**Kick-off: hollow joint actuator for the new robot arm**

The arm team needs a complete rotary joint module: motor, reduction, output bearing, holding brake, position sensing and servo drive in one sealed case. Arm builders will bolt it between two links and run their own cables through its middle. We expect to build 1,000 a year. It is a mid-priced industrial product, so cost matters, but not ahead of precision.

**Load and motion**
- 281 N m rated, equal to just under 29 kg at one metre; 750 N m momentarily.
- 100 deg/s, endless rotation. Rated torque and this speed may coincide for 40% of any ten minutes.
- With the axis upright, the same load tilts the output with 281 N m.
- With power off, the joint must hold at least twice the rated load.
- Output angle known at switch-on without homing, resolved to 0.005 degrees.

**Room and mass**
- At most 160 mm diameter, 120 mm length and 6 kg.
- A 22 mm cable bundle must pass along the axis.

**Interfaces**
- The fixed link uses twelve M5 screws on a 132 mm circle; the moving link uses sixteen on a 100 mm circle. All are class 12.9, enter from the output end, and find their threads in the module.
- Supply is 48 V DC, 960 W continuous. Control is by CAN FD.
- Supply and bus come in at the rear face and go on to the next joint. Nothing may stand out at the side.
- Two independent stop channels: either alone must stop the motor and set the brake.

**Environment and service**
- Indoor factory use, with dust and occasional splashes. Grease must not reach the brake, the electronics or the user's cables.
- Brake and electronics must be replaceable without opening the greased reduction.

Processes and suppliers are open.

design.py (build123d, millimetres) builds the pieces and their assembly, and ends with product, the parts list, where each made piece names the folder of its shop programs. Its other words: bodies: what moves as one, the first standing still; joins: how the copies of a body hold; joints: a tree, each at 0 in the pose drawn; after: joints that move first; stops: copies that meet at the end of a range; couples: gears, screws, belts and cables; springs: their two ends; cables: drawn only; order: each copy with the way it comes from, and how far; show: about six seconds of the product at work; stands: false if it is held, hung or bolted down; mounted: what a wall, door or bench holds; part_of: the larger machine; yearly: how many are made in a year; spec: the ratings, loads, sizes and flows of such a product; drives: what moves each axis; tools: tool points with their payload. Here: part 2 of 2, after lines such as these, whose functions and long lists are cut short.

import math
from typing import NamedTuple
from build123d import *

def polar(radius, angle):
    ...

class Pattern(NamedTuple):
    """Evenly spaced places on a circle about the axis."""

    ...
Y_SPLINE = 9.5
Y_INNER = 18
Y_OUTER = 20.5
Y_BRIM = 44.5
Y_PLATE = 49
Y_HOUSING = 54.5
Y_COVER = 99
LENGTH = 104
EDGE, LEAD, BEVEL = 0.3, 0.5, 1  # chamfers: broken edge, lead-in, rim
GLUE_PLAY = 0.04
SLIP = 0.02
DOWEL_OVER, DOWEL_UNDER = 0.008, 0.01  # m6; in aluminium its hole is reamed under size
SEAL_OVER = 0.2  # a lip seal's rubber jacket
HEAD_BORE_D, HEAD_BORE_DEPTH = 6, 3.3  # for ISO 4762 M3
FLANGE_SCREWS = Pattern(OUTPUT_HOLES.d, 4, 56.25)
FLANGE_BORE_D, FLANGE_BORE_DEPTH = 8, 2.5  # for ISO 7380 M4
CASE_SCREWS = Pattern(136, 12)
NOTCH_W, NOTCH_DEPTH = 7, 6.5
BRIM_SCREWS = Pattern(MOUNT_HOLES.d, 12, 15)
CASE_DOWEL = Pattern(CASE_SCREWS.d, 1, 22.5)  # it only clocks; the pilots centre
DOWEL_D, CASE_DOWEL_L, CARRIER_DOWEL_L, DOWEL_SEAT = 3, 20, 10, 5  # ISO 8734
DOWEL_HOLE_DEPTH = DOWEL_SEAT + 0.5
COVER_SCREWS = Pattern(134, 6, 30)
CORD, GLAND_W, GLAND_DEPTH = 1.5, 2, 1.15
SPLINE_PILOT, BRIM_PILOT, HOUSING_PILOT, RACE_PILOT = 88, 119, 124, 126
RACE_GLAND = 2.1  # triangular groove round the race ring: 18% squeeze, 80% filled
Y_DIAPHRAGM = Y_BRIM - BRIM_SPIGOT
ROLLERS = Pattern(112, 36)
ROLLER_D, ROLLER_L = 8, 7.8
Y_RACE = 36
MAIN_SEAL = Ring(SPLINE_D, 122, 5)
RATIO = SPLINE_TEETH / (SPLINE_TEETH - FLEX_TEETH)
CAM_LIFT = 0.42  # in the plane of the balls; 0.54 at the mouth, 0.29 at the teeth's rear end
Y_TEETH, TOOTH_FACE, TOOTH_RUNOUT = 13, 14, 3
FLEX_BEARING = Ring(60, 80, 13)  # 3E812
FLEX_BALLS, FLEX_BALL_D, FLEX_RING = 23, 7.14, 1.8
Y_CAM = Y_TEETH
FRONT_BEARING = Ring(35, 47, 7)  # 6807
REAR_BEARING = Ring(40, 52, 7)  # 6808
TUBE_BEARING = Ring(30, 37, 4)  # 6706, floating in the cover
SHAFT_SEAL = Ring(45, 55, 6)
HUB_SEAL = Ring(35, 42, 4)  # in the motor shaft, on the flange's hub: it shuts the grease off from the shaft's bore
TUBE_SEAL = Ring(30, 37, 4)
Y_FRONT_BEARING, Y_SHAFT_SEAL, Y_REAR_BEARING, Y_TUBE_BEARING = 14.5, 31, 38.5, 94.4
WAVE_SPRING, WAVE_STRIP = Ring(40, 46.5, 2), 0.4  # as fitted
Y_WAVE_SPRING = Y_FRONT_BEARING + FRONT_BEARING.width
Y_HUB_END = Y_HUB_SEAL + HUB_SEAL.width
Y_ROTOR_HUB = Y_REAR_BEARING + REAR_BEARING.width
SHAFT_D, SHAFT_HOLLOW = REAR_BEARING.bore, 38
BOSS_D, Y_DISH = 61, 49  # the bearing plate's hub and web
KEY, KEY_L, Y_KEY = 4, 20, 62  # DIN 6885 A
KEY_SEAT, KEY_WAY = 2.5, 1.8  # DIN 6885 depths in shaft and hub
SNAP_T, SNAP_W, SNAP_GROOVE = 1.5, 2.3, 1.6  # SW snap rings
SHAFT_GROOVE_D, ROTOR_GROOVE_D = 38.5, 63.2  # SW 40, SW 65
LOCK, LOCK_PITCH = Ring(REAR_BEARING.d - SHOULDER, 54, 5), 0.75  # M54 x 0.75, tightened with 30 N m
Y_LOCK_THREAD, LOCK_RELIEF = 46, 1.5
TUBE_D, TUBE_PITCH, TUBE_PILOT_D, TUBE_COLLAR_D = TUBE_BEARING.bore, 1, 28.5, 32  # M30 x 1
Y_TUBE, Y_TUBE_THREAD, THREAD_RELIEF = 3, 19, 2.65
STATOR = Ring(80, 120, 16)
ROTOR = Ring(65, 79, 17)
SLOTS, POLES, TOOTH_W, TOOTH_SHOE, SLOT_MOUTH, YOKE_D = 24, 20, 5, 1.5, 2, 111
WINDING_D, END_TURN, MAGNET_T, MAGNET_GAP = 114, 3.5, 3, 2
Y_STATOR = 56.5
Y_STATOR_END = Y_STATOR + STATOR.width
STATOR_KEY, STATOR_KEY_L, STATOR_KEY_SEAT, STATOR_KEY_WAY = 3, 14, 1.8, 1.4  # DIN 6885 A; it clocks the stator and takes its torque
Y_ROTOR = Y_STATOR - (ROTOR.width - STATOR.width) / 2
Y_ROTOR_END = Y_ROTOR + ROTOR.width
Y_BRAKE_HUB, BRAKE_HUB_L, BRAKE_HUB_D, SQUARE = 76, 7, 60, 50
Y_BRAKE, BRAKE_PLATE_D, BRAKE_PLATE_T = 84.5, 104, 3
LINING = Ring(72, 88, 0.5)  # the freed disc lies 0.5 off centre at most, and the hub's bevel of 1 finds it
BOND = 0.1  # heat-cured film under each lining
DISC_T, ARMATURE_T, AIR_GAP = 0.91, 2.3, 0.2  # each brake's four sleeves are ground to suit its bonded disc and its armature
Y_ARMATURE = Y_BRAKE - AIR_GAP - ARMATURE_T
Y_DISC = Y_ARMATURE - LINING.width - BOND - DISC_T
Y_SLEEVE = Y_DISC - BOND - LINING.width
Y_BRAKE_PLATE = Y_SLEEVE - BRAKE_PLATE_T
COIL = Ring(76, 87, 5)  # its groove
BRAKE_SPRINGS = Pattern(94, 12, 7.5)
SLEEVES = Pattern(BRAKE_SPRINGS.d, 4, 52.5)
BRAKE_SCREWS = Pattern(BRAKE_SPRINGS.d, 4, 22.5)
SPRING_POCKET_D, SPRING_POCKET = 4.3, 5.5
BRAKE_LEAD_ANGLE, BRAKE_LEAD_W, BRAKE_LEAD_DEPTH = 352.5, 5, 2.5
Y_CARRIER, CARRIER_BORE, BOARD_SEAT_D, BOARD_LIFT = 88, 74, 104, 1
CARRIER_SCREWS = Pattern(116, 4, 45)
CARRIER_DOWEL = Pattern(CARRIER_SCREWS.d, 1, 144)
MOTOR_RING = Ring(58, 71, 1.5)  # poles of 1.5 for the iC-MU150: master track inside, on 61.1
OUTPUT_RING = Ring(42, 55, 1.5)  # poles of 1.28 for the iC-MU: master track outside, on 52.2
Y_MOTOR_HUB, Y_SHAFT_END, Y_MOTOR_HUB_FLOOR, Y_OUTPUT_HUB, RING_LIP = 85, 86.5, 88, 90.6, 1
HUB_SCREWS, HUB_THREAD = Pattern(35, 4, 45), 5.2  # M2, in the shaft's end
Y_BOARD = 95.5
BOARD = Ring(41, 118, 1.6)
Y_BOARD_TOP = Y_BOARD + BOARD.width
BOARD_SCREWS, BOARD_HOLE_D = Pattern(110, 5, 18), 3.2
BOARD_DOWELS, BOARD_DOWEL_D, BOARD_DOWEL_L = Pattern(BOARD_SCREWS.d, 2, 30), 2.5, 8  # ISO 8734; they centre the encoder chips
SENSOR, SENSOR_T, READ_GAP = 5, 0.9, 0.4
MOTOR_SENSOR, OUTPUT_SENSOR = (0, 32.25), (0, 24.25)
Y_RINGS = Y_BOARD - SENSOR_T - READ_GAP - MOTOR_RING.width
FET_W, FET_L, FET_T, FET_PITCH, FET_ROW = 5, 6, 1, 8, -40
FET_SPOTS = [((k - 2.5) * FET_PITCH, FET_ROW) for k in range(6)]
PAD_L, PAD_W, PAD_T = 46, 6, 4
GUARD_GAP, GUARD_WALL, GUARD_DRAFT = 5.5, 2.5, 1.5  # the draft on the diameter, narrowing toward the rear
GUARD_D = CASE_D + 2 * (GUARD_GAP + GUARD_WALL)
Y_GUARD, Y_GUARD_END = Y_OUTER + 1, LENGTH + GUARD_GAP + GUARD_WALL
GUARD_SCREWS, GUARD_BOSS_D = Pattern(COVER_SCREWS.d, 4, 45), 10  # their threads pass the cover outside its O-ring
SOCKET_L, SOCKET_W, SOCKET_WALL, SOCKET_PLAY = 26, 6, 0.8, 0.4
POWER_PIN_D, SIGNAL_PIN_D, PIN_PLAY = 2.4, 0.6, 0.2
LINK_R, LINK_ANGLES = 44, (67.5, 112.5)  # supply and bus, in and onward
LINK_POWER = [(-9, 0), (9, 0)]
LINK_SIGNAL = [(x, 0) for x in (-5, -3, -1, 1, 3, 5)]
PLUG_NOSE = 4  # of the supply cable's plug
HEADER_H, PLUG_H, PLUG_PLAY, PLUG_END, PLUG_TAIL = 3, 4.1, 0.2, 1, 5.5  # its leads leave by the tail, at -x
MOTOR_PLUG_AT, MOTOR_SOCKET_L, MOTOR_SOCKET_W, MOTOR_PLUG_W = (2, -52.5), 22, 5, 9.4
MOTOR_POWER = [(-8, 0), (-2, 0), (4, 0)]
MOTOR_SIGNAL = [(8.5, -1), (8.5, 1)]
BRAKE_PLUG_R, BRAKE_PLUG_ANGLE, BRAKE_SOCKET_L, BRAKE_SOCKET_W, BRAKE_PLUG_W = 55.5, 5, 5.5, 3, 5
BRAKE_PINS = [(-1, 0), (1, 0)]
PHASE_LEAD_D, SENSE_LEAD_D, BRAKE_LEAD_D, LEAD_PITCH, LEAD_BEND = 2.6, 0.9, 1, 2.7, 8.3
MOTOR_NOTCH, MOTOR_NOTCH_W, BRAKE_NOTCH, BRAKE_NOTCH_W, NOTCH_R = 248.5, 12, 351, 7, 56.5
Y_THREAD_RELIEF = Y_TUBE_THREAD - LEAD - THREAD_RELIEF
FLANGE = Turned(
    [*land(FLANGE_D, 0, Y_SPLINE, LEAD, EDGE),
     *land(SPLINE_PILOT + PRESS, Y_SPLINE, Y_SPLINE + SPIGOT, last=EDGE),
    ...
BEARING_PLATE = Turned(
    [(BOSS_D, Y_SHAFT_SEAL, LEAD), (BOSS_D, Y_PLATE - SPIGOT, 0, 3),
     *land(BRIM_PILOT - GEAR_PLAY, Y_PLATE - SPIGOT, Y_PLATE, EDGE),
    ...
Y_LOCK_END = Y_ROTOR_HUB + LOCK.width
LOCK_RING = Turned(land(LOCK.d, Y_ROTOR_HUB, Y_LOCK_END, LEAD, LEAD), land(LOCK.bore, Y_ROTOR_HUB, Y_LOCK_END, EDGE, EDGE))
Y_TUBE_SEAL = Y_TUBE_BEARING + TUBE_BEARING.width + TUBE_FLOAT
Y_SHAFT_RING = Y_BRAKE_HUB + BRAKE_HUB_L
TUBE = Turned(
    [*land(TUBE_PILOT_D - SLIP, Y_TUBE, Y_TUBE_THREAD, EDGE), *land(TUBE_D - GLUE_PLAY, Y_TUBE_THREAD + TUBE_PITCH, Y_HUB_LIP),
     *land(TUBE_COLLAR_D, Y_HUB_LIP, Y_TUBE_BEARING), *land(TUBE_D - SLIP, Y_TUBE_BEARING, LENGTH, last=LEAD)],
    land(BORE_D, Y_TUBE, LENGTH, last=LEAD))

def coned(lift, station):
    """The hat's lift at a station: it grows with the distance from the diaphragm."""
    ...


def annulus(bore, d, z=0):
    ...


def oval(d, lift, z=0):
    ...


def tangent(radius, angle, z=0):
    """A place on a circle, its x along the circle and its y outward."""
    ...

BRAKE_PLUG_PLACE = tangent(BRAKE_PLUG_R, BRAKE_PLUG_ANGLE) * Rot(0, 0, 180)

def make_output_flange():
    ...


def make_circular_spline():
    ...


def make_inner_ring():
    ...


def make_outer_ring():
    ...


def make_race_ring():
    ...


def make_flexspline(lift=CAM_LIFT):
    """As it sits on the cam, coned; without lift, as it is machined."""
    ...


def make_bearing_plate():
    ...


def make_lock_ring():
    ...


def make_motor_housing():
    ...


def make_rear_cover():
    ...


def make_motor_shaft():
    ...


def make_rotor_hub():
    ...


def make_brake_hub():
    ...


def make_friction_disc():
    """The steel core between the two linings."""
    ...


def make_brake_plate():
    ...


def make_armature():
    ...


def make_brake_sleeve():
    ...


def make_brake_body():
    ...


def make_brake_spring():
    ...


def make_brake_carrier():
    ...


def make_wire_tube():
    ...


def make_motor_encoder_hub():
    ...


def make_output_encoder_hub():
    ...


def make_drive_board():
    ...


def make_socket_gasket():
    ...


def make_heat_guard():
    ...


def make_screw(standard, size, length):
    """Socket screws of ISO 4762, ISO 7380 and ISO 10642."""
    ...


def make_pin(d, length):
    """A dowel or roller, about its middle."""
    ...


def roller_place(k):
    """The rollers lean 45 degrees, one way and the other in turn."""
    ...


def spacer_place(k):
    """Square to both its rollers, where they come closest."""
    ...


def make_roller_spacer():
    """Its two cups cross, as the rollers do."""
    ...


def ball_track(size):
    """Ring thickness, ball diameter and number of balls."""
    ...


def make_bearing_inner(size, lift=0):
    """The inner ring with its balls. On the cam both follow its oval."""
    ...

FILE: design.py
def make_bearing_outer(size):
    """The outer ring with both seals."""
    ring, ball, _ = ball_track(size)
    with BuildPart() as outer:
        extrude(annulus(size.d - 2 * ring, size.d), size.width)
        chamfer(outer.edges().filter_by(GeomType.CIRCLE).group_by(SortBy.RADIUS)[-1], EDGE)
        with Locations((0, 0, size.width / 2)):
            Torus((size.bore + size.d) / 4, (ball + SLIP) / 2, mode=Mode.SUBTRACT)
        for z in (EDGE, size.width - 2 * EDGE):
            extrude(annulus(size.bore + 2 * ring + 0.2, size.d - ring, z), EDGE)
    return outer.part


def make_wave_bearing_outer():
    """The flexible outer ring, as the balls spring it and the coned hat tilts it."""
    bore, d, width = FLEX_BEARING
    pitch = (bore + d) / 2

    def ovals(*rows):
        return [oval(across, coned(CAM_LIFT, Y_CAM + z), z) for across, z in rows]

    with BuildPart() as outer:
        loft(ovals((d - 2 * EDGE, 0), (d, EDGE), (d, width - EDGE), (d - 2 * EDGE, width)), ruled=True)
        loft(ovals((d - 2 * FLEX_RING, 0), (d - 2 * FLEX_RING, width)), ruled=True, mode=Mode.SUBTRACT)
        with BuildSketch(Plane.XZ):
            with Locations((pitch / 2 + CAM_LIFT, width / 2)):
                Circle((FLEX_BALL_D + SLIP) / 2)
        sweep(path=oval(pitch, CAM_LIFT, width / 2).wire(), mode=Mode.SUBTRACT)
    return outer.part


def make_lip_seal(size):
    """DIN 3760 A: its closed side on z = 0, its lip toward the grease."""
    shaft, case, width = size.bore / 2, (size.d + SEAL_OVER) / 2, size.width
    wall = (case - shaft) / 4
    with BuildPart() as seal:
        with BuildSketch(Plane.XZ):
            Polygon((shaft + 0.5, 0), (case - EDGE, 0), (case, EDGE), (case, width - EDGE), (case - EDGE, width), (case - wall, width),
                    (case - wall, wall), (shaft + 0.5 + wall, wall), (shaft + wall, width - 0.5), (shaft + 0.4, width - 0.5),
                    (shaft - 0.15, width - 1.3), (shaft + 0.5, wall), align=None)
        revolve(axis=Axis.Z)
    return seal.part


def make_o_ring(bore):
    with BuildPart() as ring:
        Torus((bore + CORD) / 2, CORD / 2)
    return ring.part


def make_snap_ring(bore):
    with BuildPart() as ring:
        extrude(annulus(bore, bore + 2 * SNAP_W), SNAP_T)
        with Locations((-bore / 2, 0)):
            Box(4 * SNAP_W, 6, 4 * SNAP_T, mode=Mode.SUBTRACT)
    return ring.part


def make_wave_spring():
    """Squeezed to its fitted height."""
    rise, step = WAVE_SPRING.width - WAVE_STRIP, (WAVE_SPRING.bore + WAVE_SPRING.d) / 8
    crests = [(k * step, rise * (k % 2)) for k in range(-3, 4)]
    level = [(1, 0)] * len(crests)
    with BuildPart() as spring:
        with BuildSketch(Plane.XZ):
            with BuildLine():
                under = Spline(*crests, tangents=level)
                over = Spline(*[(x, z + WAVE_STRIP) for x, z in crests], tangents=level)
                Line(under @ 0, over @ 0)
                Line(under @ 1, over @ 1)
            make_face()
        extrude(amount=WAVE_SPRING.d, both=True)
        extrude(annulus(WAVE_SPRING.bore, WAVE_SPRING.d), 2 * WAVE_SPRING.width, both=True, mode=Mode.INTERSECT)
    return spring.part


def make_key(size, length):
    with BuildPart() as key:
        with BuildSketch(Plane.YZ):
            SlotOverall(length, size, rotation=90)
        extrude(amount=size)
    return key.part


def stator_slots():
    with BuildSketch() as slots:
        Circle(YOKE_D / 2)
        Circle(STATOR.bore / 2 + TOOTH_SHOE, mode=Mode.SUBTRACT)
        with PolarLocations((STATOR.bore + STATOR.d) / 4, SLOTS):
            Rectangle((STATOR.d - STATOR.bore) / 2, TOOTH_W, mode=Mode.SUBTRACT)
    return slots.sketch


def make_stator():
    with BuildPart() as stack:
        extrude(annulus(STATOR.bore, STATOR.d - GLUE_PLAY), STATOR.width)
        chamfer(stack.edges().filter_by(GeomType.CIRCLE).group_by(SortBy.RADIUS)[-1], EDGE)
        extrude(stator_slots(), STATOR.width, mode=Mode.SUBTRACT)
        with BuildSketch():
            with PolarLocations(STATOR.bore / 2, SLOTS, 180 / SLOTS):
                Rectangle(4 * TOOTH_SHOE, SLOT_MOUTH)
            with Locations((STATOR.d / 2, 0)):
                Rectangle(2 * STATOR_KEY_SEAT, STATOR_KEY)
        extrude(amount=STATOR.width, mode=Mode.SUBTRACT)
    return stack.part


def make_stator_winding():
    """The copper in the slots, and the potted end turns."""
    with BuildPart() as winding:
        for z in (-END_TURN, STATOR.width):
            extrude(annulus(STATOR.bore + TOOTH_SHOE, WINDING_D, z), END_TURN)
        ends = winding.edges().filter_by(GeomType.CIRCLE).group_by(Axis.Z)
        fillet(ends[0] + ends[-1], BEVEL)
        extrude(stator_slots(), STATOR.width)
    return winding.part


def make_rotor():
    yoke = ROTOR.d - 2 * MAGNET_T
    with BuildPart() as rotor:
        extrude(annulus(ROTOR.bore, ROTOR.d), ROTOR.width)
        chamfer(rotor.edges().filter_by(GeomType.CIRCLE).group_by(SortBy.RADIUS)[0], EDGE)
        with BuildSketch():
            with PolarLocations(yoke / 2, POLES):
                Rectangle(2 * MAGNET_T, MAGNET_GAP, align=(Align.MIN, Align.CENTER))
        extrude(amount=ROTOR.width, mode=Mode.SUBTRACT)
    return rotor.part


def make_brake_coil():
    with BuildPart() as coil:
        extrude(annulus(COIL.bore + 0.2, COIL.d - 0.2), COIL.width - EDGE)
    return coil.part


def make_brake_lining():
    with BuildPart() as lining:
        extrude(annulus(LINING.bore, LINING.d), LINING.width)
    return lining.part


def make_encoder_ring(size):
    with BuildPart() as ring:
        extrude(annulus(size.bore, size.d), size.width)
        chamfer(ring.edges().filter_by(GeomType.CIRCLE).group_by(SortBy.RADIUS)[0], EDGE)
    return ring.part


def make_block(length, width, height):
    """A chip or a pad."""
    with BuildPart() as block:
        Box(length, width, height, align=(Align.CENTER, Align.CENTER, Align.MIN))
    return block.part


def plug_face(length, width, z):
    """The mating outline, with the key that lets a plug in one way only."""
    with BuildSketch(Plane.XY.offset(z)) as face:
        SlotOverall(length - 2 * SOCKET_WALL, width - 2 * SOCKET_WALL)
        with Locations((length / 8, width / 2 - SOCKET_WALL)):
            Rectangle(SOCKET_WALL, SOCKET_WALL, mode=Mode.SUBTRACT)
    return face.sketch


def contacts(power, signal, z):
    with BuildSketch(Plane.XY.offset(z)) as pins:
        for spots, d in ((power, POWER_PIN_D), (signal, SIGNAL_PIN_D)):
            for spot in spots:
                with Locations(spot):
                    Circle(d / 2)
    return pins.sketch


def make_socket(length, width, height, power, signal):
    """It stands on z = 0, its pins in the board."""
    with BuildPart() as socket:
        with BuildSketch():
            SlotOverall(length, width)
        extrude(amount=height)
        extrude(plug_face(length, width, height - PLUG_NOSE), PLUG_NOSE, mode=Mode.SUBTRACT)
        extrude(contacts(power, signal, -BOARD.width), BOARD.width + height - BEVEL)
    return socket.part


def header_face(length, width):
    """One corner is cut off, so that the plug goes on one way only."""
    with BuildSketch() as face:
        Rectangle(length, width)
        chamfer(face.vertices().sort_by_distance((length, width, 0))[0], BEVEL)
    return face.sketch


def make_header(length, width, power, signal):
    """A low socket on z = 0, its tails in the board."""
    with BuildPart() as header:
        extrude(header_face(length, width), HEADER_H)
        chamfer(header.edges().group_by(Axis.Z)[-1], LEAD)
        extrude(contacts(power, signal, HEADER_H), LEAD - HEADER_H, mode=Mode.SUBTRACT)
        extrude(contacts(power, signal, 0), -BOARD.width)
    return header.part


def make_plug(length, width, outer_width, power, signal):
    """A hood over its socket, which leads it in before the pins meet."""
    with BuildPart() as plug:
        with BuildSketch():
            with Locations(((PLUG_END - PLUG_TAIL) / 2, 0)):
                RectangleRounded(length + PLUG_END + PLUG_TAIL, outer_width, LEAD)
        extrude(amount=PLUG_H)
        extrude(header_face(length + PLUG_PLAY, width + PLUG_PLAY), HEADER_H, mode=Mode.SUBTRACT)
        chamfer(plug.faces().sort_by(Axis.Z)[0].inner_wires()[0].edges(), EDGE)
        extrude(contacts(power, signal, HEADER_H), BEVEL - HEADER_H - EDGE)
        chamfer(plug.edges().filter_by(GeomType.CIRCLE).filter_by_position(Axis.Z, LEAD, BEVEL), SIGNAL_PIN_D / 4)
    return plug.part


# ---------------------------------------------------------------- assembly
def on_axis(station):
    """The module lies on its side, the output toward -y."""
    return Location((0, station, GUARD_D / 2), (-90, 0, 0))


def around(pattern, station):
    return [on_axis(station) * Pos(x, y) for x, y in pattern.spots]


def point(spot, station):
    return [spot[0], station, GUARD_D / 2 - spot[1]]


FLIP = Rot(0, 180, 0)
GLAND_MIDDLE = RACE_GLAND * (1 - math.sqrt(0.5))

if __name__ == "__main__":
    roller, spacer = make_pin(ROLLER_D, ROLLER_L), make_roller_spacer()
    flange_screw, case_screw = make_screw("ISO7380", 4, 20), make_screw("ISO4762", 3, 35)
    cover_screw, carrier_screw, board_screw = make_screw("ISO4762", 3, 8), make_screw("ISO4762", 3, 10), make_screw("ISO7380", 3, 8)
    plate_screw, brake_screw = make_screw("ISO10642", 3, 12), make_screw("ISO10642", 3, 8)
    brim_screw, hub_screw = make_screw("ISO4762", 4, 12), make_screw("ISO4762", 2, 6)
    guard_screw = make_screw("ISO4762", 3, 6)
    board_dowel = make_pin(BOARD_DOWEL_D + DOWEL_OVER, BOARD_DOWEL_L)
    sleeve, spring, lining = make_brake_sleeve(), make_brake_spring(), make_brake_lining()
    spline_o_ring, housing_o_ring = make_o_ring(SPLINE_PILOT), make_o_ring(HOUSING_PILOT)
    mosfet, gasket = make_block(FET_W, FET_L, FET_T), make_socket_gasket()
    link_socket = make_socket(SOCKET_L, SOCKET_W, LENGTH - Y_BOARD_TOP, LINK_POWER, LINK_SIGNAL)
    motor_socket = make_header(MOTOR_SOCKET_L, MOTOR_SOCKET_W, MOTOR_POWER, MOTOR_SIGNAL)
    motor_plug = make_plug(MOTOR_SOCKET_L, MOTOR_SOCKET_W, MOTOR_PLUG_W, MOTOR_POWER, MOTOR_SIGNAL)
    brake_socket = make_header(BRAKE_SOCKET_L, BRAKE_SOCKET_W, [], BRAKE_PINS)
    brake_plug = make_plug(BRAKE_SOCKET_L, BRAKE_SOCKET_W, BRAKE_PLUG_W, [], BRAKE_PINS)

    assembly = Compound(children=[
        on_axis(Y_OUTER) * make_outer_ring(),  # Outer ring-1
        on_axis(Y_RACE) * make_race_ring(),  # Race ring-1
        on_axis(Y_INNER) * make_inner_ring(),  # Inner ring-1
        *[on_axis(Y_RACE) * roller_place(k) * roller for k in range(ROLLERS.count)],  # Roller
        *[on_axis(Y_RACE) * spacer_place(k) * spacer for k in range(ROLLERS.count)],  # Roller spacer
        on_axis(Y_OUTER) * make_lip_seal(MAIN_SEAL),  # Main seal-1
        on_axis(Y_TEETH) * make_flexspline(),  # Flexspline-1
        on_axis(Y_SPLINE) * make_circular_spline(),  # Circular spline-1
        on_axis(0) * make_output_flange(),  # Output flange-1
        on_axis(Y_TUBE) * make_wire_tube(),  # Wire tube-1
        *[place * FLIP * flange_screw for place in around(FLANGE_SCREWS, FLANGE_BORE_DEPTH)],  # Flange screw
        on_axis(Y_SHAFT_SEAL) * make_bearing_plate(),  # Bearing plate-1
        on_axis(Y_HOUSING) * make_motor_housing(),  # Motor housing-1
        *[place * FLIP * case_screw for place in around(CASE_SCREWS, Y_OUTER + NOTCH_DEPTH)],  # Case screw
        *[place * brim_screw for place in around(BRIM_SCREWS, Y_PLATE)],  # Brim screw
        *[place * make_pin(DOWEL_D + DOWEL_OVER, CASE_DOWEL_L) for place in around(CASE_DOWEL, Y_BRIM - DOWEL_SEAT + CASE_DOWEL_L / 2)],  # Case dowel
        *[on_axis(y + GLAND_DEPTH / 2) * spline_o_ring for y in (Y_SPLINE, Y_INNER)],  # Spline O-ring
        on_axis(Y_DIAPHRAGM - GLAND_MIDDLE) * make_o_ring(RACE_PILOT - 2 * CORD),  # Race O-ring-1
        on_axis(Y_PLATE - GLAND_DEPTH / 2) * make_o_ring(BRIM_PILOT),  # Brim O-ring-1
        *[on_axis(y) * housing_o_ring for y in (Y_HOUSING + GLAND_DEPTH / 2, Y_COVER - GLAND_DEPTH / 2)],  # Housing O-ring
        on_axis(Y_CAM) * make_motor_shaft(),  # Motor shaft-1
        on_axis(Y_CAM) * make_bearing_inner(FLEX_BEARING, CAM_LIFT),  # Wave bearing inner-1
        on_axis(Y_CAM) * make_wave_bearing_outer(),  # Wave bearing outer-1
        on_axis(Y_FRONT_BEARING) * make_bearing_inner(FRONT_BEARING),  # Front bearing inner-1
        on_axis(Y_FRONT_BEARING) * make_bearing_outer(FRONT_BEARING),  # Front bearing outer-1
        on_axis(Y_WAVE_SPRING) * make_wave_spring(),  # Wave spring-1
        on_axis(Y_REAR_BEARING) * make_bearing_inner(REAR_BEARING),  # Rear bearing inner-1
        on_axis(Y_REAR_BEARING) * make_bearing_outer(REAR_BEARING),  # Rear bearing outer-1
        on_axis(Y_ROTOR_HUB) * make_lock_ring(),  # Lock ring-1
        on_axis(Y_SHAFT_SEAL + SHAFT_SEAL.width) * FLIP * make_lip_seal(SHAFT_SEAL),  # Shaft seal-1
        on_axis(Y_HUB_END) * FLIP * make_lip_seal(HUB_SEAL),  # Hub seal-1
        on_axis(Y_STATOR) * make_stator(),  # Stator-1
        on_axis(Y_STATOR) * make_stator_winding(),  # Stator winding-1
        on_axis(Y_STATOR_END - STATOR_KEY_L / 2) * Pos(STATOR.d / 2 - STATOR_KEY_SEAT, 0) * make_key(STATOR_KEY, STATOR_KEY_L),  # Stator key-1
        on_axis(Y_ROTOR) * make_rotor(),  # Rotor-1
        on_axis(Y_ROTOR_HUB) * make_rotor_hub(),  # Rotor hub-1
        on_axis(Y_ROTOR_END) * make_snap_ring(ROTOR_GROOVE_D),  # Rotor snap ring-1
        on_axis(Y_KEY + KEY_L / 2) * Pos(SHAFT_D / 2 - KEY_SEAT, 0) * make_key(KEY, KEY_L),  # Key-1
        on_axis(Y_BRAKE_HUB) * make_brake_hub(),  # Brake hub-1
        on_axis(Y_SHAFT_RING) * make_snap_ring(SHAFT_GROOVE_D),  # Shaft snap ring-1
        on_axis(Y_BRAKE_PLATE) * make_brake_plate(),  # Brake plate-1
        on_axis(Y_DISC) * Rot(0, 0, 45) * make_friction_disc(),  # Friction disc-1
        *[on_axis(y) * lining for y in (Y_SLEEVE, Y_DISC + DISC_T + BOND)],  # Brake lining
        on_axis(Y_ARMATURE) * make_armature(),  # Armature-1
        on_axis(Y_BRAKE) * make_brake_body(),  # Brake body-1
        on_axis(Y_BRAKE + EDGE) * make_brake_coil(),  # Brake coil-1
        *[place * spring for place in around(BRAKE_SPRINGS, Y_BRAKE - AIR_GAP)],  # Brake spring
        *[place * sleeve for place in around(SLEEVES, Y_SLEEVE)],  # Brake sleeve
        *[place * FLIP * plate_screw for place in around(SLEEVES, Y_BRAKE_PLATE)],  # Plate screw
        on_axis(Y_CARRIER) * make_brake_carrier(),  # Brake carrier-1
        *[place * brake_screw for place in around(BRAKE_SCREWS, Y_BOARD - BOARD_LIFT)],  # Brake screw
        *[place * carrier_screw for place in around(CARRIER_SCREWS, Y_BOARD - HEAD_BORE_DEPTH)],  # Carrier screw
        *[place * make_pin(DOWEL_D + DOWEL_OVER, CARRIER_DOWEL_L) for place in around(CARRIER_DOWEL, Y_CARRIER)],  # Carrier dowel
        on_axis(Y_MOTOR_HUB) * make_motor_encoder_hub(),  # Motor encoder hub-1
        *[place * hub_screw for place in around(HUB_SCREWS, Y_MOTOR_HUB_FLOOR)],  # Hub screw
        on_axis(Y_RINGS) * make_encoder_ring(MOTOR_RING),  # Motor encoder ring-1
        on_axis(Y_OUTPUT_HUB) * make_output_encoder_hub(),  # Output encoder hub-1
        on_axis(Y_RINGS) * make_encoder_ring(OUTPUT_RING),  # Output encoder ring-1
        on_axis(Y_BOARD) * make_drive_board(),  # Drive board-1
        *[place * board_dowel for place in around(BOARD_DOWELS, Y_BOARD - DOWEL_HOLE_DEPTH + BOARD_DOWEL_L / 2)],  # Board dowel
        on_axis(Y_BOARD - SENSOR_T) * Pos(*OUTPUT_SENSOR) * make_block(SENSOR, SENSOR, SENSOR_T),  # Encoder chip-1
        on_axis(Y_BOARD - SENSOR_T) * Pos(*MOTOR_SENSOR) * make_block(SENSOR, SENSOR, SENSOR_T),  # Motor encoder chip-1
        *[on_axis(Y_BOARD_TOP) * Pos(*spot) * mosfet for spot in FET_SPOTS],  # MOSFET
        *[on_axis(Y_BOARD_TOP) * tangent(LINK_R, angle) * link_socket for angle in LINK_ANGLES],  # Supply socket
        *[on_axis(Y_BOARD_TOP) * tangent(LINK_R, angle) * gasket for angle in LINK_ANGLES],  # Socket gasket
        on_axis(Y_BOARD_TOP) * Pos(*MOTOR_PLUG_AT) * motor_socket,  # Motor socket-1
        on_axis(Y_BOARD_TOP) * Pos(*MOTOR_PLUG_AT) * motor_plug,  # Motor plug-1
        on_axis(Y_BOARD_TOP) * BRAKE_PLUG_PLACE * brake_socket,  # Brake socket-1
        on_axis(Y_BOARD_TOP) * BRAKE_PLUG_PLACE * brake_plug,  # Brake plug-1
        *[place * board_screw for place in around(BOARD_SCREWS, Y_BOARD_TOP)],  # Board screw
        on_axis(Y_BOARD_TOP + FET_T) * Pos(0, FET_ROW) * make_block(PAD_L, PAD_W, PAD_T),  # Thermal pad-1
        on_axis(Y_TUBE_BEARING) * make_rear_cover(),  # Rear cover-1
        on_axis(Y_TUBE_BEARING) * make_bearing_inner(TUBE_BEARING),  # Tube bearing inner-1
        on_axis(Y_TUBE_BEARING) * make_bearing_outer(TUBE_BEARING),  # Tube bearing outer-1
        on_axis(Y_TUBE_SEAL + TUBE_SEAL.width) * FLIP * make_lip_seal(TUBE_SEAL),  # Tube seal-1
        *[place * cover_screw for place in around(COVER_SCREWS, LENGTH - HEAD_BORE_DEPTH)],  # Cover screw
        on_axis(Y_GUARD) * make_heat_guard(),  # Heat guard-1
        *[place * guard_screw for place in around(GUARD_SCREWS, LENGTH + GUARD_WALL)],  # Guard screw
    ])


# ---------------------------------------------------------------- product
FRONT, REAR = [0, -1, 0], [0, 1, 0]
CENTRE = (0, 0)
BLACK = "black anodised"
MOTOR = "frameless torque motor 120 x 16, 48 V 830 W, 4 N m at 20 A, 12 N m peak, with thermistor"


def copies(name, count):
    return [f"{name}-{k + 1}" for k in range(count)]


def made(name, material, finish, **more):
    return {name: {"folder": name.lower().replace(" ", "_"), "material": material, "finish": finish, **more}}


def bought(name, article, material, finish, grams, **more):
    return {name: {"bought": article, "material": material, "finish": finish, "grams": grams, **more}}


def bearing(name, article, inner_grams, outer_grams):
    return {**bought(f"{name} inner", article, "bearing steel 100Cr6", "steel", inner_grams),
            **bought(f"{name} outer", article, "bearing steel 100Cr6", "steel", outer_grams)}


def put(way, travel, *names):
    return {"put": list(names), "from": way, "travel": travel}


def heading(angle, out=0, onward=0, rear=0):
    """A direction at that angle: outward, onward round the axis, and toward the rear."""
    x, y = polar(1, angle)
    size = math.hypot(out, onward, rear)
    return [(out * x - onward * y) / size, rear / size, -(out * y + onward * x) / size]


def way_point(radius, angle, station, **way):
    return ["case", point(polar(radius, angle), station), heading(angle, **way)]


def motor_lead(lane, d, over, lands, finish):
    """From the plug's tail in a loop down through board and carrier, back along the scallop, and into the winding at the angle where it lands.
    Lanes count outward; a thin lead lies over the thick ones, outside their loop."""
    top, bend = Y_BOARD_TOP + PLUG_H / 2 - EDGE + over, LEAD_BEND + over
    tail = (MOTOR_PLUG_AT[0] - MOTOR_SOCKET_L / 2 - PLUG_TAIL, MOTOR_PLUG_AT[1] - lane * LEAD_PITCH)
    radius, angle = NOTCH_R + lane * LEAD_PITCH, math.degrees(math.atan2(tail[1], tail[0])) % 360
    turn, low, face = math.degrees(bend / radius), top - 2 * bend, Y_STATOR_END + END_TURN
    return {"d": d, "finish": finish, "through": [
        ["case", point(tail, top), [-1, 0, 0]], way_point(radius, angle - turn, top - bend, rear=-1), way_point(radius, angle, low, onward=1),
        way_point(radius, lands - 1.5 * turn, low, onward=1), way_point(WINDING_D / 2 - LEAD_PITCH, lands, face, onward=1, rear=-1.5)]}


def brake_lead(side, finish):
    """From the plug's tail down through board and carrier, round a loop of slack in the scallop, and through the body's slot to the coil."""
    top, slot, bend = Y_BOARD_TOP + PLUG_H / 2, Y_BRAKE + BRAKE_LEAD_DEPTH / 2, LEAD_BEND / 2
    tail = tuple((BRAKE_PLUG_PLACE * Pos(-BRAKE_SOCKET_L / 2 - PLUG_TAIL, -side)).position)
    radius, turn, angle = NOTCH_R + side, math.degrees(bend / NOTCH_R), BRAKE_LEAD_ANGLE + math.degrees(side / NOTCH_R)
    return {"d": BRAKE_LEAD_D, "finish": finish, "through": [
        ["case", point(tail, top), heading(BRAKE_PLUG_ANGLE, onward=-1)], way_point(radius, BRAKE_NOTCH, top - bend, rear=-1),
        way_point(radius, BRAKE_NOTCH - 2 * turn, slot, rear=-1), way_point(radius, BRAKE_NOTCH - turn, slot - 2 * bend, onward=1),
        way_point(NOTCH_R + BEVEL, angle, slot - bend, rear=1), way_point(BRAKE_PLATE_D / 2 + BEVEL, angle, slot, out=-1),
        way_point(COIL.d / 2 - 0.1, angle, slot, out=-1)]}


def laid_in(name, angle, slid):
    """Down the slanted trough between race ring and inner ring, then slid along it by so many degrees against its neighbour."""
    step = put(heading(angle + slid, out=1, rear=-1), 15, name)
    if slid:
        step["turn"] = {"at": point(CENTRE, Y_RACE), "axis": REAR, "angle": slid}
    return step


def tube_thread(section, male, start):
    return [{"male": male, "d": TUBE_D, "pitch": TUBE_PITCH, "from": [0, 0, section.z(start)], "to": [0, 0, section.z(Y_HUB_END + male)]}]


def lock_thread(section, male, start, end):
    return [{"male": male, "d": LOCK.d, "pitch": LOCK_PITCH, "from": [0, 0, section.z(start)], "to": [0, 0, section.z(end)]}]


ALL_ROLLERS, ALL_SPACERS = copies("Roller", ROLLERS.count), copies("Roller spacer", ROLLERS.count)
SPACER_ANGLES = Pattern(ROLLERS.d, ROLLERS.count, 180 / ROLLERS.count).angles
TOP_PARTS = [*copies("MOSFET", len(FET_SPOTS)), *copies("Supply socket", len(LINK_ANGLES)), "Motor socket-1", "Brake socket-1"]
UNDER_PARTS = ["Encoder chip-1", "Motor encoder chip-1"]

product = {
    "name": "Robot joint actuator module, size 32, ratio 101, 48 V",
    "yearly": 1000,
    "part_of": "robot arm",
    "stands": False,
    "mounted": ["Outer ring-1"],
    "pieces": {
        **made("Output flange", "aluminium 7075-T6", BLACK, threads=tube_thread(FLANGE, False, Y_THREAD_RELIEF + THREAD_RELIEF)),
        **made("Circular spline", "ductile iron", "blackened steel"),
        **made("Inner ring", "bearing steel 100Cr6", "steel"),
        **made("Outer ring", "bearing steel 100Cr6", "blackened steel"),
        **made("Race ring", "bearing steel 100Cr6", "steel"),
        # The flexspline goes in round. It takes no lasting set: the cam springs it oval, and the oval travels with the cam
        **made("Flexspline", "alloy steel 42CrMo4", "steel", set=True),
        **made("Bearing plate", "aluminium 6061-T6", "aluminium", threads=lock_thread(BEARING_PLATE, False, Y_LOCK_THREAD, Y_DISH)),
        **made("Motor housing", "aluminium 6061-T6", BLACK),
        **made("Rear cover", "aluminium 6061-T6", BLACK),
        **made("Wire tube", "aluminium 6061-T6", BLACK, threads=tube_thread(TUBE, True, Y_TUBE_THREAD)),
        **made("Motor shaft", "alloy steel 42CrMo4", "steel"),
        **made("Rotor hub", "aluminium 7075-T6", "aluminium"),
        **made("Brake hub", "aluminium 7075-T6", "dark grey anodised"),
        **made("Friction disc", "stainless steel 304", "stainless steel"),
        **made("Brake plate", "mild steel S235", "steel"),
        **made("Armature", "mild steel S235", "steel"),
        **made("Brake sleeve", "stainless steel 303", "stainless steel"),
        **made("Brake body", "mild steel S235", "zinc steel"),
        **made("Brake spring", "spring steel", "steel"),
        **made("Brake carrier", "aluminium 6061-T6", "aluminium"),
        **made("Motor encoder hub", "aluminium 6061-T6", "aluminium"),
        **made("Output encoder hub", "aluminium 6061-T6", "aluminium"),
        **made("Drive board", "FR4", "green plastic"),
        **made("Socket gasket", "silicone", "black rubber"),
        **made("Heat guard", "PA6", "black plastic"),
        **made("Lock ring", "mild steel S235", "blackened steel", threads=lock_thread(LOCK_RING, True, Y_ROTOR_HUB, Y_LOCK_END)),
        **bought("Roller", "cylindrical bearing roller 8 x 7.8", "bearing steel 100Cr6", "steel", 3.05),
        **bought("Roller spacer", "cupped crossed roller bearing spacer for 8 mm rollers, web 1.7", "PA6", "white plastic", 0.09),
        **bearing("Wave bearing", "flexible ball bearing 3E812, 60 x 80 x 13", 70, 42),
        **bearing("Front bearing", "ball bearing 6807-2RS, 35 x 47 x 7", 14, 15),
        **bearing("Rear bearing", "ball bearing 6808-2RS, 40 x 52 x 7", 16, 17),
        **bearing("Tube bearing", "ball bearing 6706-2RS, 30 x 37 x 4", 4, 4),
        **bought("Stator", MOTOR, "silicon steel", "dark grey paint", 390),
        **bought("Stator winding", MOTOR, "copper", "copper", 270),
        **bought("Rotor", MOTOR, "steel", "nickel", 190),
        **bought("Brake coil", "potted brake coil 76 x 87 x 4.7, 24 V 16 W, pulls in at 48 V for 60 ms, holds at 12 V 4 W", "copper", "copper", 38),
        **bought("Brake lining", "resin-bonded brake lining ring 72 x 88 x 0.5, dry friction 0.35 or more", "friction composite", "brown plastic", 1.9),

        **bought("Motor encoder ring", "magnetic nonius encoder ring 58 x 71 x 1.5, 64/63 pole pairs, 1.5 mm poles", "ferrite", "dark grey plastic", 9),
        **bought("Output encoder ring", "magnetic nonius encoder ring 42 x 55 x 1.5, 64/63 pole pairs, 1.28 mm poles", "ferrite", "dark grey plastic", 7),
        **bought("Encoder chip", "iC-MU absolute encoder chip for 1.28 mm poles, 17 bit, 5 V 0.3 W, DFN 5 x 5", "epoxy", "black plastic", 0.07),
        **bought("Motor encoder chip", "iC-MU150 absolute encoder chip for 1.5 mm poles, 17 bit, 5 V 0.3 W, DFN 5 x 5", "epoxy", "black plastic", 0.07),
        **bought("MOSFET", "MOSFET BSC035N10NS5, 100 V 100 A, 0.8 W lost", "epoxy", "black plastic", 0.1),
        **bought("Supply socket", "keyed board socket, 2 power contacts 40 A and 6 signal contacts", "PPS-GF40", "black plastic", 2.5),
        **bought("Motor socket", "keyed board socket, 3 power contacts 40 A (60 A peak) and 2 signal contacts", "PPS-GF40", "black plastic", 2.5),
        **bought("Motor plug", "keyed crimp plug with side entry, 3 power contacts 40 A (60 A peak) and 2 signal contacts", "PPS-GF40", "black plastic", 3.5),
        **bought("Brake socket", "keyed board socket, 2 contacts 2 A, 2 mm pitch", "PA6", "white plastic", 0.1),
        **bought("Brake plug", "keyed crimp plug with side entry, 2 contacts 2 A, 2 mm pitch", "PA6", "white plastic", 0.1),
        **bought("Thermal pad", "thermal gap pad 46 x 6 x 4, 6 W/mK", "silicone", "light blue plastic", 3),
        **bought("Main seal", "rotary shaft lip seal 110 x 122 x 5 NBR", "rubber NBR", "black rubber", 14),
        **bought("Shaft seal", "rotary shaft lip seal 45 x 55 x 6 FKM", "rubber FKM", "brown rubber", 7),
        **bought("Hub seal", "rotary shaft lip seal 35 x 42 x 4 FKM", "rubber FKM", "brown rubber", 3),
        **bought("Tube seal", "rotary shaft lip seal 30 x 37 x 4 NBR", "rubber NBR", "black rubber", 2),
        **bought("Wave spring", "wave spring washer 40 x 46.5 x 0.4, free height 3.5", "spring steel", "steel", 1.5, flexible=True),
        **bought("Shaft snap ring", "snap ring SW 40 for shafts", "spring steel", "blackened steel", 3.3, flexible=True),
        **bought("Rotor snap ring", "snap ring SW 65 for shafts", "spring steel", "blackened steel", 5.4, flexible=True),
        **bought("Key", "parallel key DIN 6885 A 4 x 4 x 20", "steel C45", "steel", 2.4),
        **bought("Stator key", "parallel key DIN 6885 A 3 x 3 x 14", "steel C45", "steel", 0.95),
        **bought("Board dowel", "hardened dowel pin ISO 8734 2.5 x 8", "bearing steel 100Cr6", "steel", 0.3),
        **bought("Case dowel", "hardened dowel pin ISO 8734 3 x 20", "bearing steel 100Cr6", "steel", 1.1),
        **bought("Carrier dowel", "hardened dowel pin ISO 8734 3 x 10", "bearing steel 100Cr6", "steel", 0.55),
        "Spline O-ring": {"bought": f"ORING {SPLINE_PILOT}x{CORD}", "material": "rubber NBR"},
        "Race O-ring": {"bought": f"ORING {RACE_PILOT - 2 * CORD:g}x{CORD}", "material": "rubber NBR"},
        "Brim O-ring": {"bought": f"ORING {BRIM_PILOT}x{CORD}", "material": "rubber NBR"},
        "Housing O-ring": {"bought": f"ORING {HOUSING_PILOT}x{CORD}", "material": "rubber NBR"},
        "Flange screw": {"bought": "ISO7380 M4x20", "finish": "blackened steel"},
        "Case screw": {"bought": "ISO4762 M3x35", "finish": "blackened steel"},  # class 12.9, 2 N m
        "Brim screw": {"bought": "ISO4762 M4x12", "finish": "blackened steel"},  # class 12.9, 4.8 N m
        "Hub screw": {"bought": "ISO4762 M2x6"},
        "Cover screw": {"bought": "ISO4762 M3x8", "finish": "blackened steel"},
        "Guard screw": {"bought": "ISO4762 M3x6", "finish": "blackened steel"},
        "Carrier screw": {"bought": "ISO4762 M3x10", "finish": "blackened steel"},
        "Board screw": {"bought": "ISO7380 M3x8"},
        "Plate screw": {"bought": "ISO10642 M3x12"},
        "Brake screw": {"bought": "ISO10642 M3x8"},
    },
    "bodies": {
        "case": ["Outer ring-1"],
        "output": ["Output flange-1", "Circular spline-1", "Inner ring-1", "Wire tube-1", *copies("Flange screw", FLANGE_SCREWS.count),
                   *copies("Spline O-ring", 2), "Front bearing inner-1", "Tube bearing inner-1", "Output encoder hub-1", "Output encoder ring-1"],
        "rotor": ["Motor shaft-1", "Wave bearing inner-1", "Front bearing outer-1", "Wave spring-1", "Hub seal-1", "Rear bearing inner-1", "Key-1",
                  "Rotor hub-1", "Rotor-1", "Rotor snap ring-1", "Brake hub-1", "Shaft snap ring-1", "Friction disc-1", *copies("Brake lining", 2),
                  "Motor encoder hub-1", *copies("Hub screw", HUB_SCREWS.count), "Motor encoder ring-1"],
        "armature": ["Armature-1"],
    },
    # Every screw, the lock ring and the wire tube go in with medium thread locker. No bond has to be broken to reach brake, seals or grease.
    "joins": [
        ["Main seal-1", "Outer ring-1", "press"],
        ["Case dowel-1", "Outer ring-1", "press"],  # m6 in H7, shut in at both ends
        ["Output flange-1", "Circular spline-1", "press"],  # no play between the cam's bearing and the teeth; the flange screws draw it home
        ["Front bearing inner-1", "Output flange-1", "press"],
        ["Wave bearing inner-1", "Motor shaft-1", "press"],
        ["Wave bearing inner-1", "Motor shaft-1", "glue"],  # oil-proof retaining compound: it takes the gear's thrust away from the collar
        ["Hub seal-1", "Motor shaft-1", "press"],
        ["Wave bearing outer-1", "Flexspline-1", "press"],  # a push fit, kept in place by its balls
        ["Rear bearing inner-1", "Motor shaft-1", "press"],
        ["Shaft seal-1", "Bearing plate-1", "press"],
        ["Stator-1", "Motor housing-1", "glue"],
        ["Stator key-1", "Stator-1", "glue"],
        ["Rotor-1", "Rotor hub-1", "glue"],
        *[[name, "Friction disc-1", "glue"] for name in copies("Brake lining", 2)],
        ["Brake coil-1", "Brake body-1", "glue"],
        ["Carrier dowel-1", "Motor housing-1", "press"],
        *[[name, "Brake carrier-1", "press"] for name in copies("Board dowel", BOARD_DOWELS.count)],
        ["Motor encoder ring-1", "Motor encoder hub-1", "glue"],
        ["Output encoder hub-1", "Wire tube-1", "glue"],
        ["Output encoder ring-1", "Output encoder hub-1", "glue"],
        *[[name, "Drive board-1", "solder"] for name in TOP_PARTS + UNDER_PARTS],
        ["Motor plug-1", "Motor socket-1", "press"],  # held by its contacts and the cover
        ["Brake plug-1", "Brake socket-1", "press"],  # held by its contacts and the cover
        ["Thermal pad-1", "Rear cover-1", "glue"],
        ["Tube seal-1", "Rear cover-1", "press"],
        ["Tube bearing inner-1", "Wire tube-1", "glue"],
    ],
    "joints": [
        {"name": "output", "type": "hinge", "on": "case", "moves": "output", "at": point(CENTRE, Y_RACE), "axis": REAR, "after": {"brake": AIR_GAP}},
        {"name": "rotor", "type": "hinge", "on": "case", "moves": "rotor", "at": point(CENTRE, Y_REAR_BEARING + REAR_BEARING.width / 2), "axis": REAR},
        {"name": "brake", "type": "slide", "on": "case", "moves": "armature", "at": point(CENTRE, Y_ARMATURE), "axis": REAR, "range": [0, AIR_GAP]},
    ],
    "stops": [
        {"joint": "brake", "at": 0, "between": ["Armature-1", "Brake lining-2"]},
        {"joint": "brake", "at": AIR_GAP, "between": ["Armature-1", "Brake body-1"]},
    ],
    # The cam has no teeth: it works through its bearing and the flexspline's teeth
    "couples": [{"follows": "rotor", "drive": "output", "ratio": RATIO, "between": ["Wave bearing inner-1", "Circular spline-1"]}],
    "springs": [{"copy": name, "from": ["case", point(spot, Y_BRAKE + SPRING_POCKET)], "to": ["armature", point(spot, Y_BRAKE - AIR_GAP)]}
                for name, spot in zip(copies("Brake spring", BRAKE_SPRINGS.count), BRAKE_SPRINGS.spots)],
    # 4 and 12 N m x 101 x 0.7 give 283 and 848 N m; 2,000 rpm / 101 is 119 degrees a second
    # Both at once lose 385 W, and case and arm shed about 180 W at 60 K without the guard: that point is for 45% of each ten minutes. The rated torque
    # lasts up to 20 degrees a second. Thermistors in the winding and at the bridge cut the current back from 110 and 90 deg C.
    "drives": [{"joint": "output", "by": ["Stator-1", "Rotor-1"], "rated": 281, "peak": 841, "speed": 119, "brake": True}],
    "tools": [{"on": "Output flange-1", "at": point(CENTRE, 0), "payload_kg": 29}],
    # 48 V, 20 A (40 A peak): from the robot's supply at Supply socket-1, onward at Supply socket-2, both with CAN FD and the two stop channels;
    # the fuse and the shunt for braking energy belong to that supply
    # Switched 48 V, 1.5 A: high-side switch on the board, for the gate driver and the brake coil
    # 5 V, 1 A: step-down converter on the board, for both encoder chips with their EEPROMs, all on the board, and the brake switch's gate
    # 3.3 V, 0.5 A: regulator on the board, for the controller, the enable gate and the CAN transceiver
    # Motor, 20 A (60 A peak): six MOSFETs, Motor socket, three leads of 2.5 mm2
    # Winding thermistor: the controller's analogue input, Motor socket, two white leads; the bridge's thermistor sits on the board
    # Brake, 1.33 A for 60 ms, then pulsed down to 0.33 A: switched 48 V and a low-side switch with its diode; Brake socket, two leads
    # Stop, two channels of 24 V, 5 mA from the robot's safety relay, each through an optocoupler. Either alone stops the motor and sets the brake:
    # A disables gate driver and low-side switch, B opens the high-side switch. The controller reads both through resistors, and can override neither.
    "cables": [
        *[motor_lead(lane, PHASE_LEAD_D, 0, lands, f"{colour} rubber")
          for lane, lands, colour in ((-1, 286, "yellow"), (0, 294, "red"), (1, 302, "blue"))],
        *[motor_lead(lane, SENSE_LEAD_D, (PHASE_LEAD_D + SENSE_LEAD_D) / 2, lands, "white rubber") for lane, lands in ((-0.5, 272), (0.5, 275))],
        *[brake_lead(side, f"{colour} rubber") for (side, _), colour in zip(BRAKE_PINS, ("red", "black"))],
    ],
    "order": [
        # The race ring lies on its back, and the inner ring stands in it on a shim: their flanks make a trough that keeps each roller
        {"put": ["Race ring-1"]},
        put(FRONT, 20, "Inner ring-1"),
        *[step for k in range(1, ROLLERS.count)
          for step in (laid_in(ALL_ROLLERS[k], ROLLERS.angles[k], 2), laid_in(ALL_SPACERS[k], SPACER_ANGLES[k], 2))],
        laid_in(ALL_SPACERS[0], SPACER_ANGLES[0], -2),
        laid_in(ALL_ROLLERS[0], ROLLERS.first, 0),  # the last roller lies along its way in, and slides between both cups
        put(FRONT, 35, "Outer ring-1"),
        put(FRONT, 15, "Main seal-1"),
        put(REAR, 20, "Case dowel-1"),
        put(REAR, 25, "Race O-ring-1"),
        put(REAR, 55, "Flexspline-1"),
        put(REAR, 20, *copies("Brim screw", BRIM_SCREWS.count)),  # they close the bearing; its preload is tried now
        put(REAR, 20, "Brim O-ring-1"),
        {"group": "bearing plate", "steps": [
            {"put": ["Bearing plate-1"]},
            put(REAR, 25, "Rear bearing outer-1", "Rear bearing inner-1"),
            put(REAR, 20, "Lock ring-1"),
            put(FRONT, 15, "Shaft seal-1")]},
        put(REAR, 35, "@bearing plate"),
        put(REAR, 15, "Housing O-ring-1"),
        {"group": "stator", "steps": [{"put": ["Stator-1", "Stator winding-1"]}, put([1, 0, 0], 10, "Stator key-1")]},
        {"group": "housing", "steps": [{"put": ["Motor housing-1"]}, put(REAR, 30, "Carrier dowel-1"), put(FRONT, 30, "@stator")]},
        put(REAR, 20, "@housing"),
        put(FRONT, 55, *copies("Case screw", CASE_SCREWS.count)),
        put(FRONT, 15, "Spline O-ring-2"),
        put(FRONT, 25, "Circular spline-1"),  # over the flexspline while that is still round
        {"group": "wave generator", "steps": [
            {"put": ["Motor shaft-1"]},
            put(FRONT, 20, "Hub seal-1"),
            put(FRONT, 20, "Wave bearing inner-1", "Wave bearing outer-1")]},
        put(FRONT, 90, "@wave generator"),
        put(FRONT, 25, "Wave spring-1"),
        put(FRONT, 10, "Spline O-ring-1"),
        {"group": "flange", "steps": [{"put": ["Output flange-1"]}, put(REAR, 20, "Front bearing inner-1", "Front bearing outer-1")]},
        put(FRONT, 30, "@flange"),
        put(FRONT, 30, *copies("Flange screw", FLANGE_SCREWS.count)),
        {"put": ["Key-1"], "path": [[6, 0, 0], [0, 50, 0]]},
        {"group": "rotor", "steps": [{"put": ["Rotor hub-1"]}, put(REAR, 25, "Rotor-1"), put(REAR, 10, "Rotor snap ring-1")]},
        put(REAR, 65, "@rotor"),
        put(REAR, 35, "Brake hub-1"),
        put(REAR, 30, "Shaft snap ring-1"),
        {"group": "disc", "steps": [{"put": ["Friction disc-1"]}, put(FRONT, 10, "Brake lining-1"), put(REAR, 10, "Brake lining-2")]},
        {"group": "brake", "steps": [
            {"put": ["Brake body-1"]},
            put(FRONT, 15, "Brake coil-1"),
            put(FRONT, 15, *copies("Brake spring", BRAKE_SPRINGS.count)),
            put(FRONT, 15, "Armature-1"),
            put(FRONT, 15, *copies("Brake sleeve", SLEEVES.count)),
            put(FRONT, 15, "@disc"),
            put(FRONT, 15, "Brake plate-1"),
            put(FRONT, 20, *copies("Plate screw", SLEEVES.count)),
            put(REAR, 15, "Brake carrier-1"),
            put(REAR, 15, *copies("Brake screw", BRAKE_SCREWS.count)),
            put(REAR, 15, *copies("Board dowel", BOARD_DOWELS.count))]},
        put(REAR, 35, "@brake"),  # with the release screws in; the shaft is turned until its square slips into the free disc
        put(REAR, 30, *copies("Carrier screw", CARRIER_SCREWS.count)),
        {"group": "motor encoder", "steps": [{"put": ["Motor encoder hub-1"]}, put(REAR, 10, "Motor encoder ring-1")]},
        put(REAR, 25, "@motor encoder"),
        put(REAR, 25, *copies("Hub screw", HUB_SCREWS.count)),
        {"group": "wire tube", "steps": [
            {"put": ["Wire tube-1"]},
            put(FRONT, 100, "Output encoder hub-1"),
            put(REAR, 20, "Output encoder ring-1"),
            put(REAR, 15, "Tube bearing inner-1", "Tube bearing outer-1")]},
        put(REAR, 105, "@wire tube"),
        {"group": "drive", "steps": [
            {"put": ["Drive board-1"]},
            put(REAR, 10, *TOP_PARTS),
            put(FRONT, 10, *UNDER_PARTS)]},
        put(REAR, 25, "@drive"),
        put(REAR, 20, *copies("Board screw", BOARD_SCREWS.count)),
        put(REAR, 15, "Motor plug-1", "Brake plug-1"),  # crimped on their leads beforehand; until now they hang over the housing's rim
        put(REAR, 15, *copies("Socket gasket", len(LINK_ANGLES))),
        put(REAR, 15, "Housing O-ring-2"),
        {"group": "cover", "steps": [
            {"put": ["Rear cover-1"]},
            put(FRONT, 15, "Tube seal-1"),
            put(FRONT, 15, "Thermal pad-1")]},
        put(REAR, 20, "@cover"),
        put(REAR, 20, *copies("Cover screw", COVER_SCREWS.count)),
        put(REAR, 95, "Heat guard-1"),
        put(REAR, 20, *copies("Guard screw", GUARD_SCREWS.count)),
    ],
    "show": [
        {"move": {"brake": AIR_GAP}, "seconds": 0.3},
        {"move": {"output": 180}, "seconds": 2},
        {"move": {"output": -90}, "seconds": 2.5},
        {"move": {"output": 0}, "seconds": 1},
        {"move": {"brake": 0}, "seconds": 0.3},
    ],
    "spec": {
        "size": [GUARD_D, Y_GUARD_END, GUARD_D], "grams": 5500, "volts": 48, "watts": 960,
        "mates": [["Output flange-1", "PCD 100"], ["Outer ring-1", "PCD 132"]],
        "loads": [{"joint": "output", "newton_metres": 281}],
    },
}
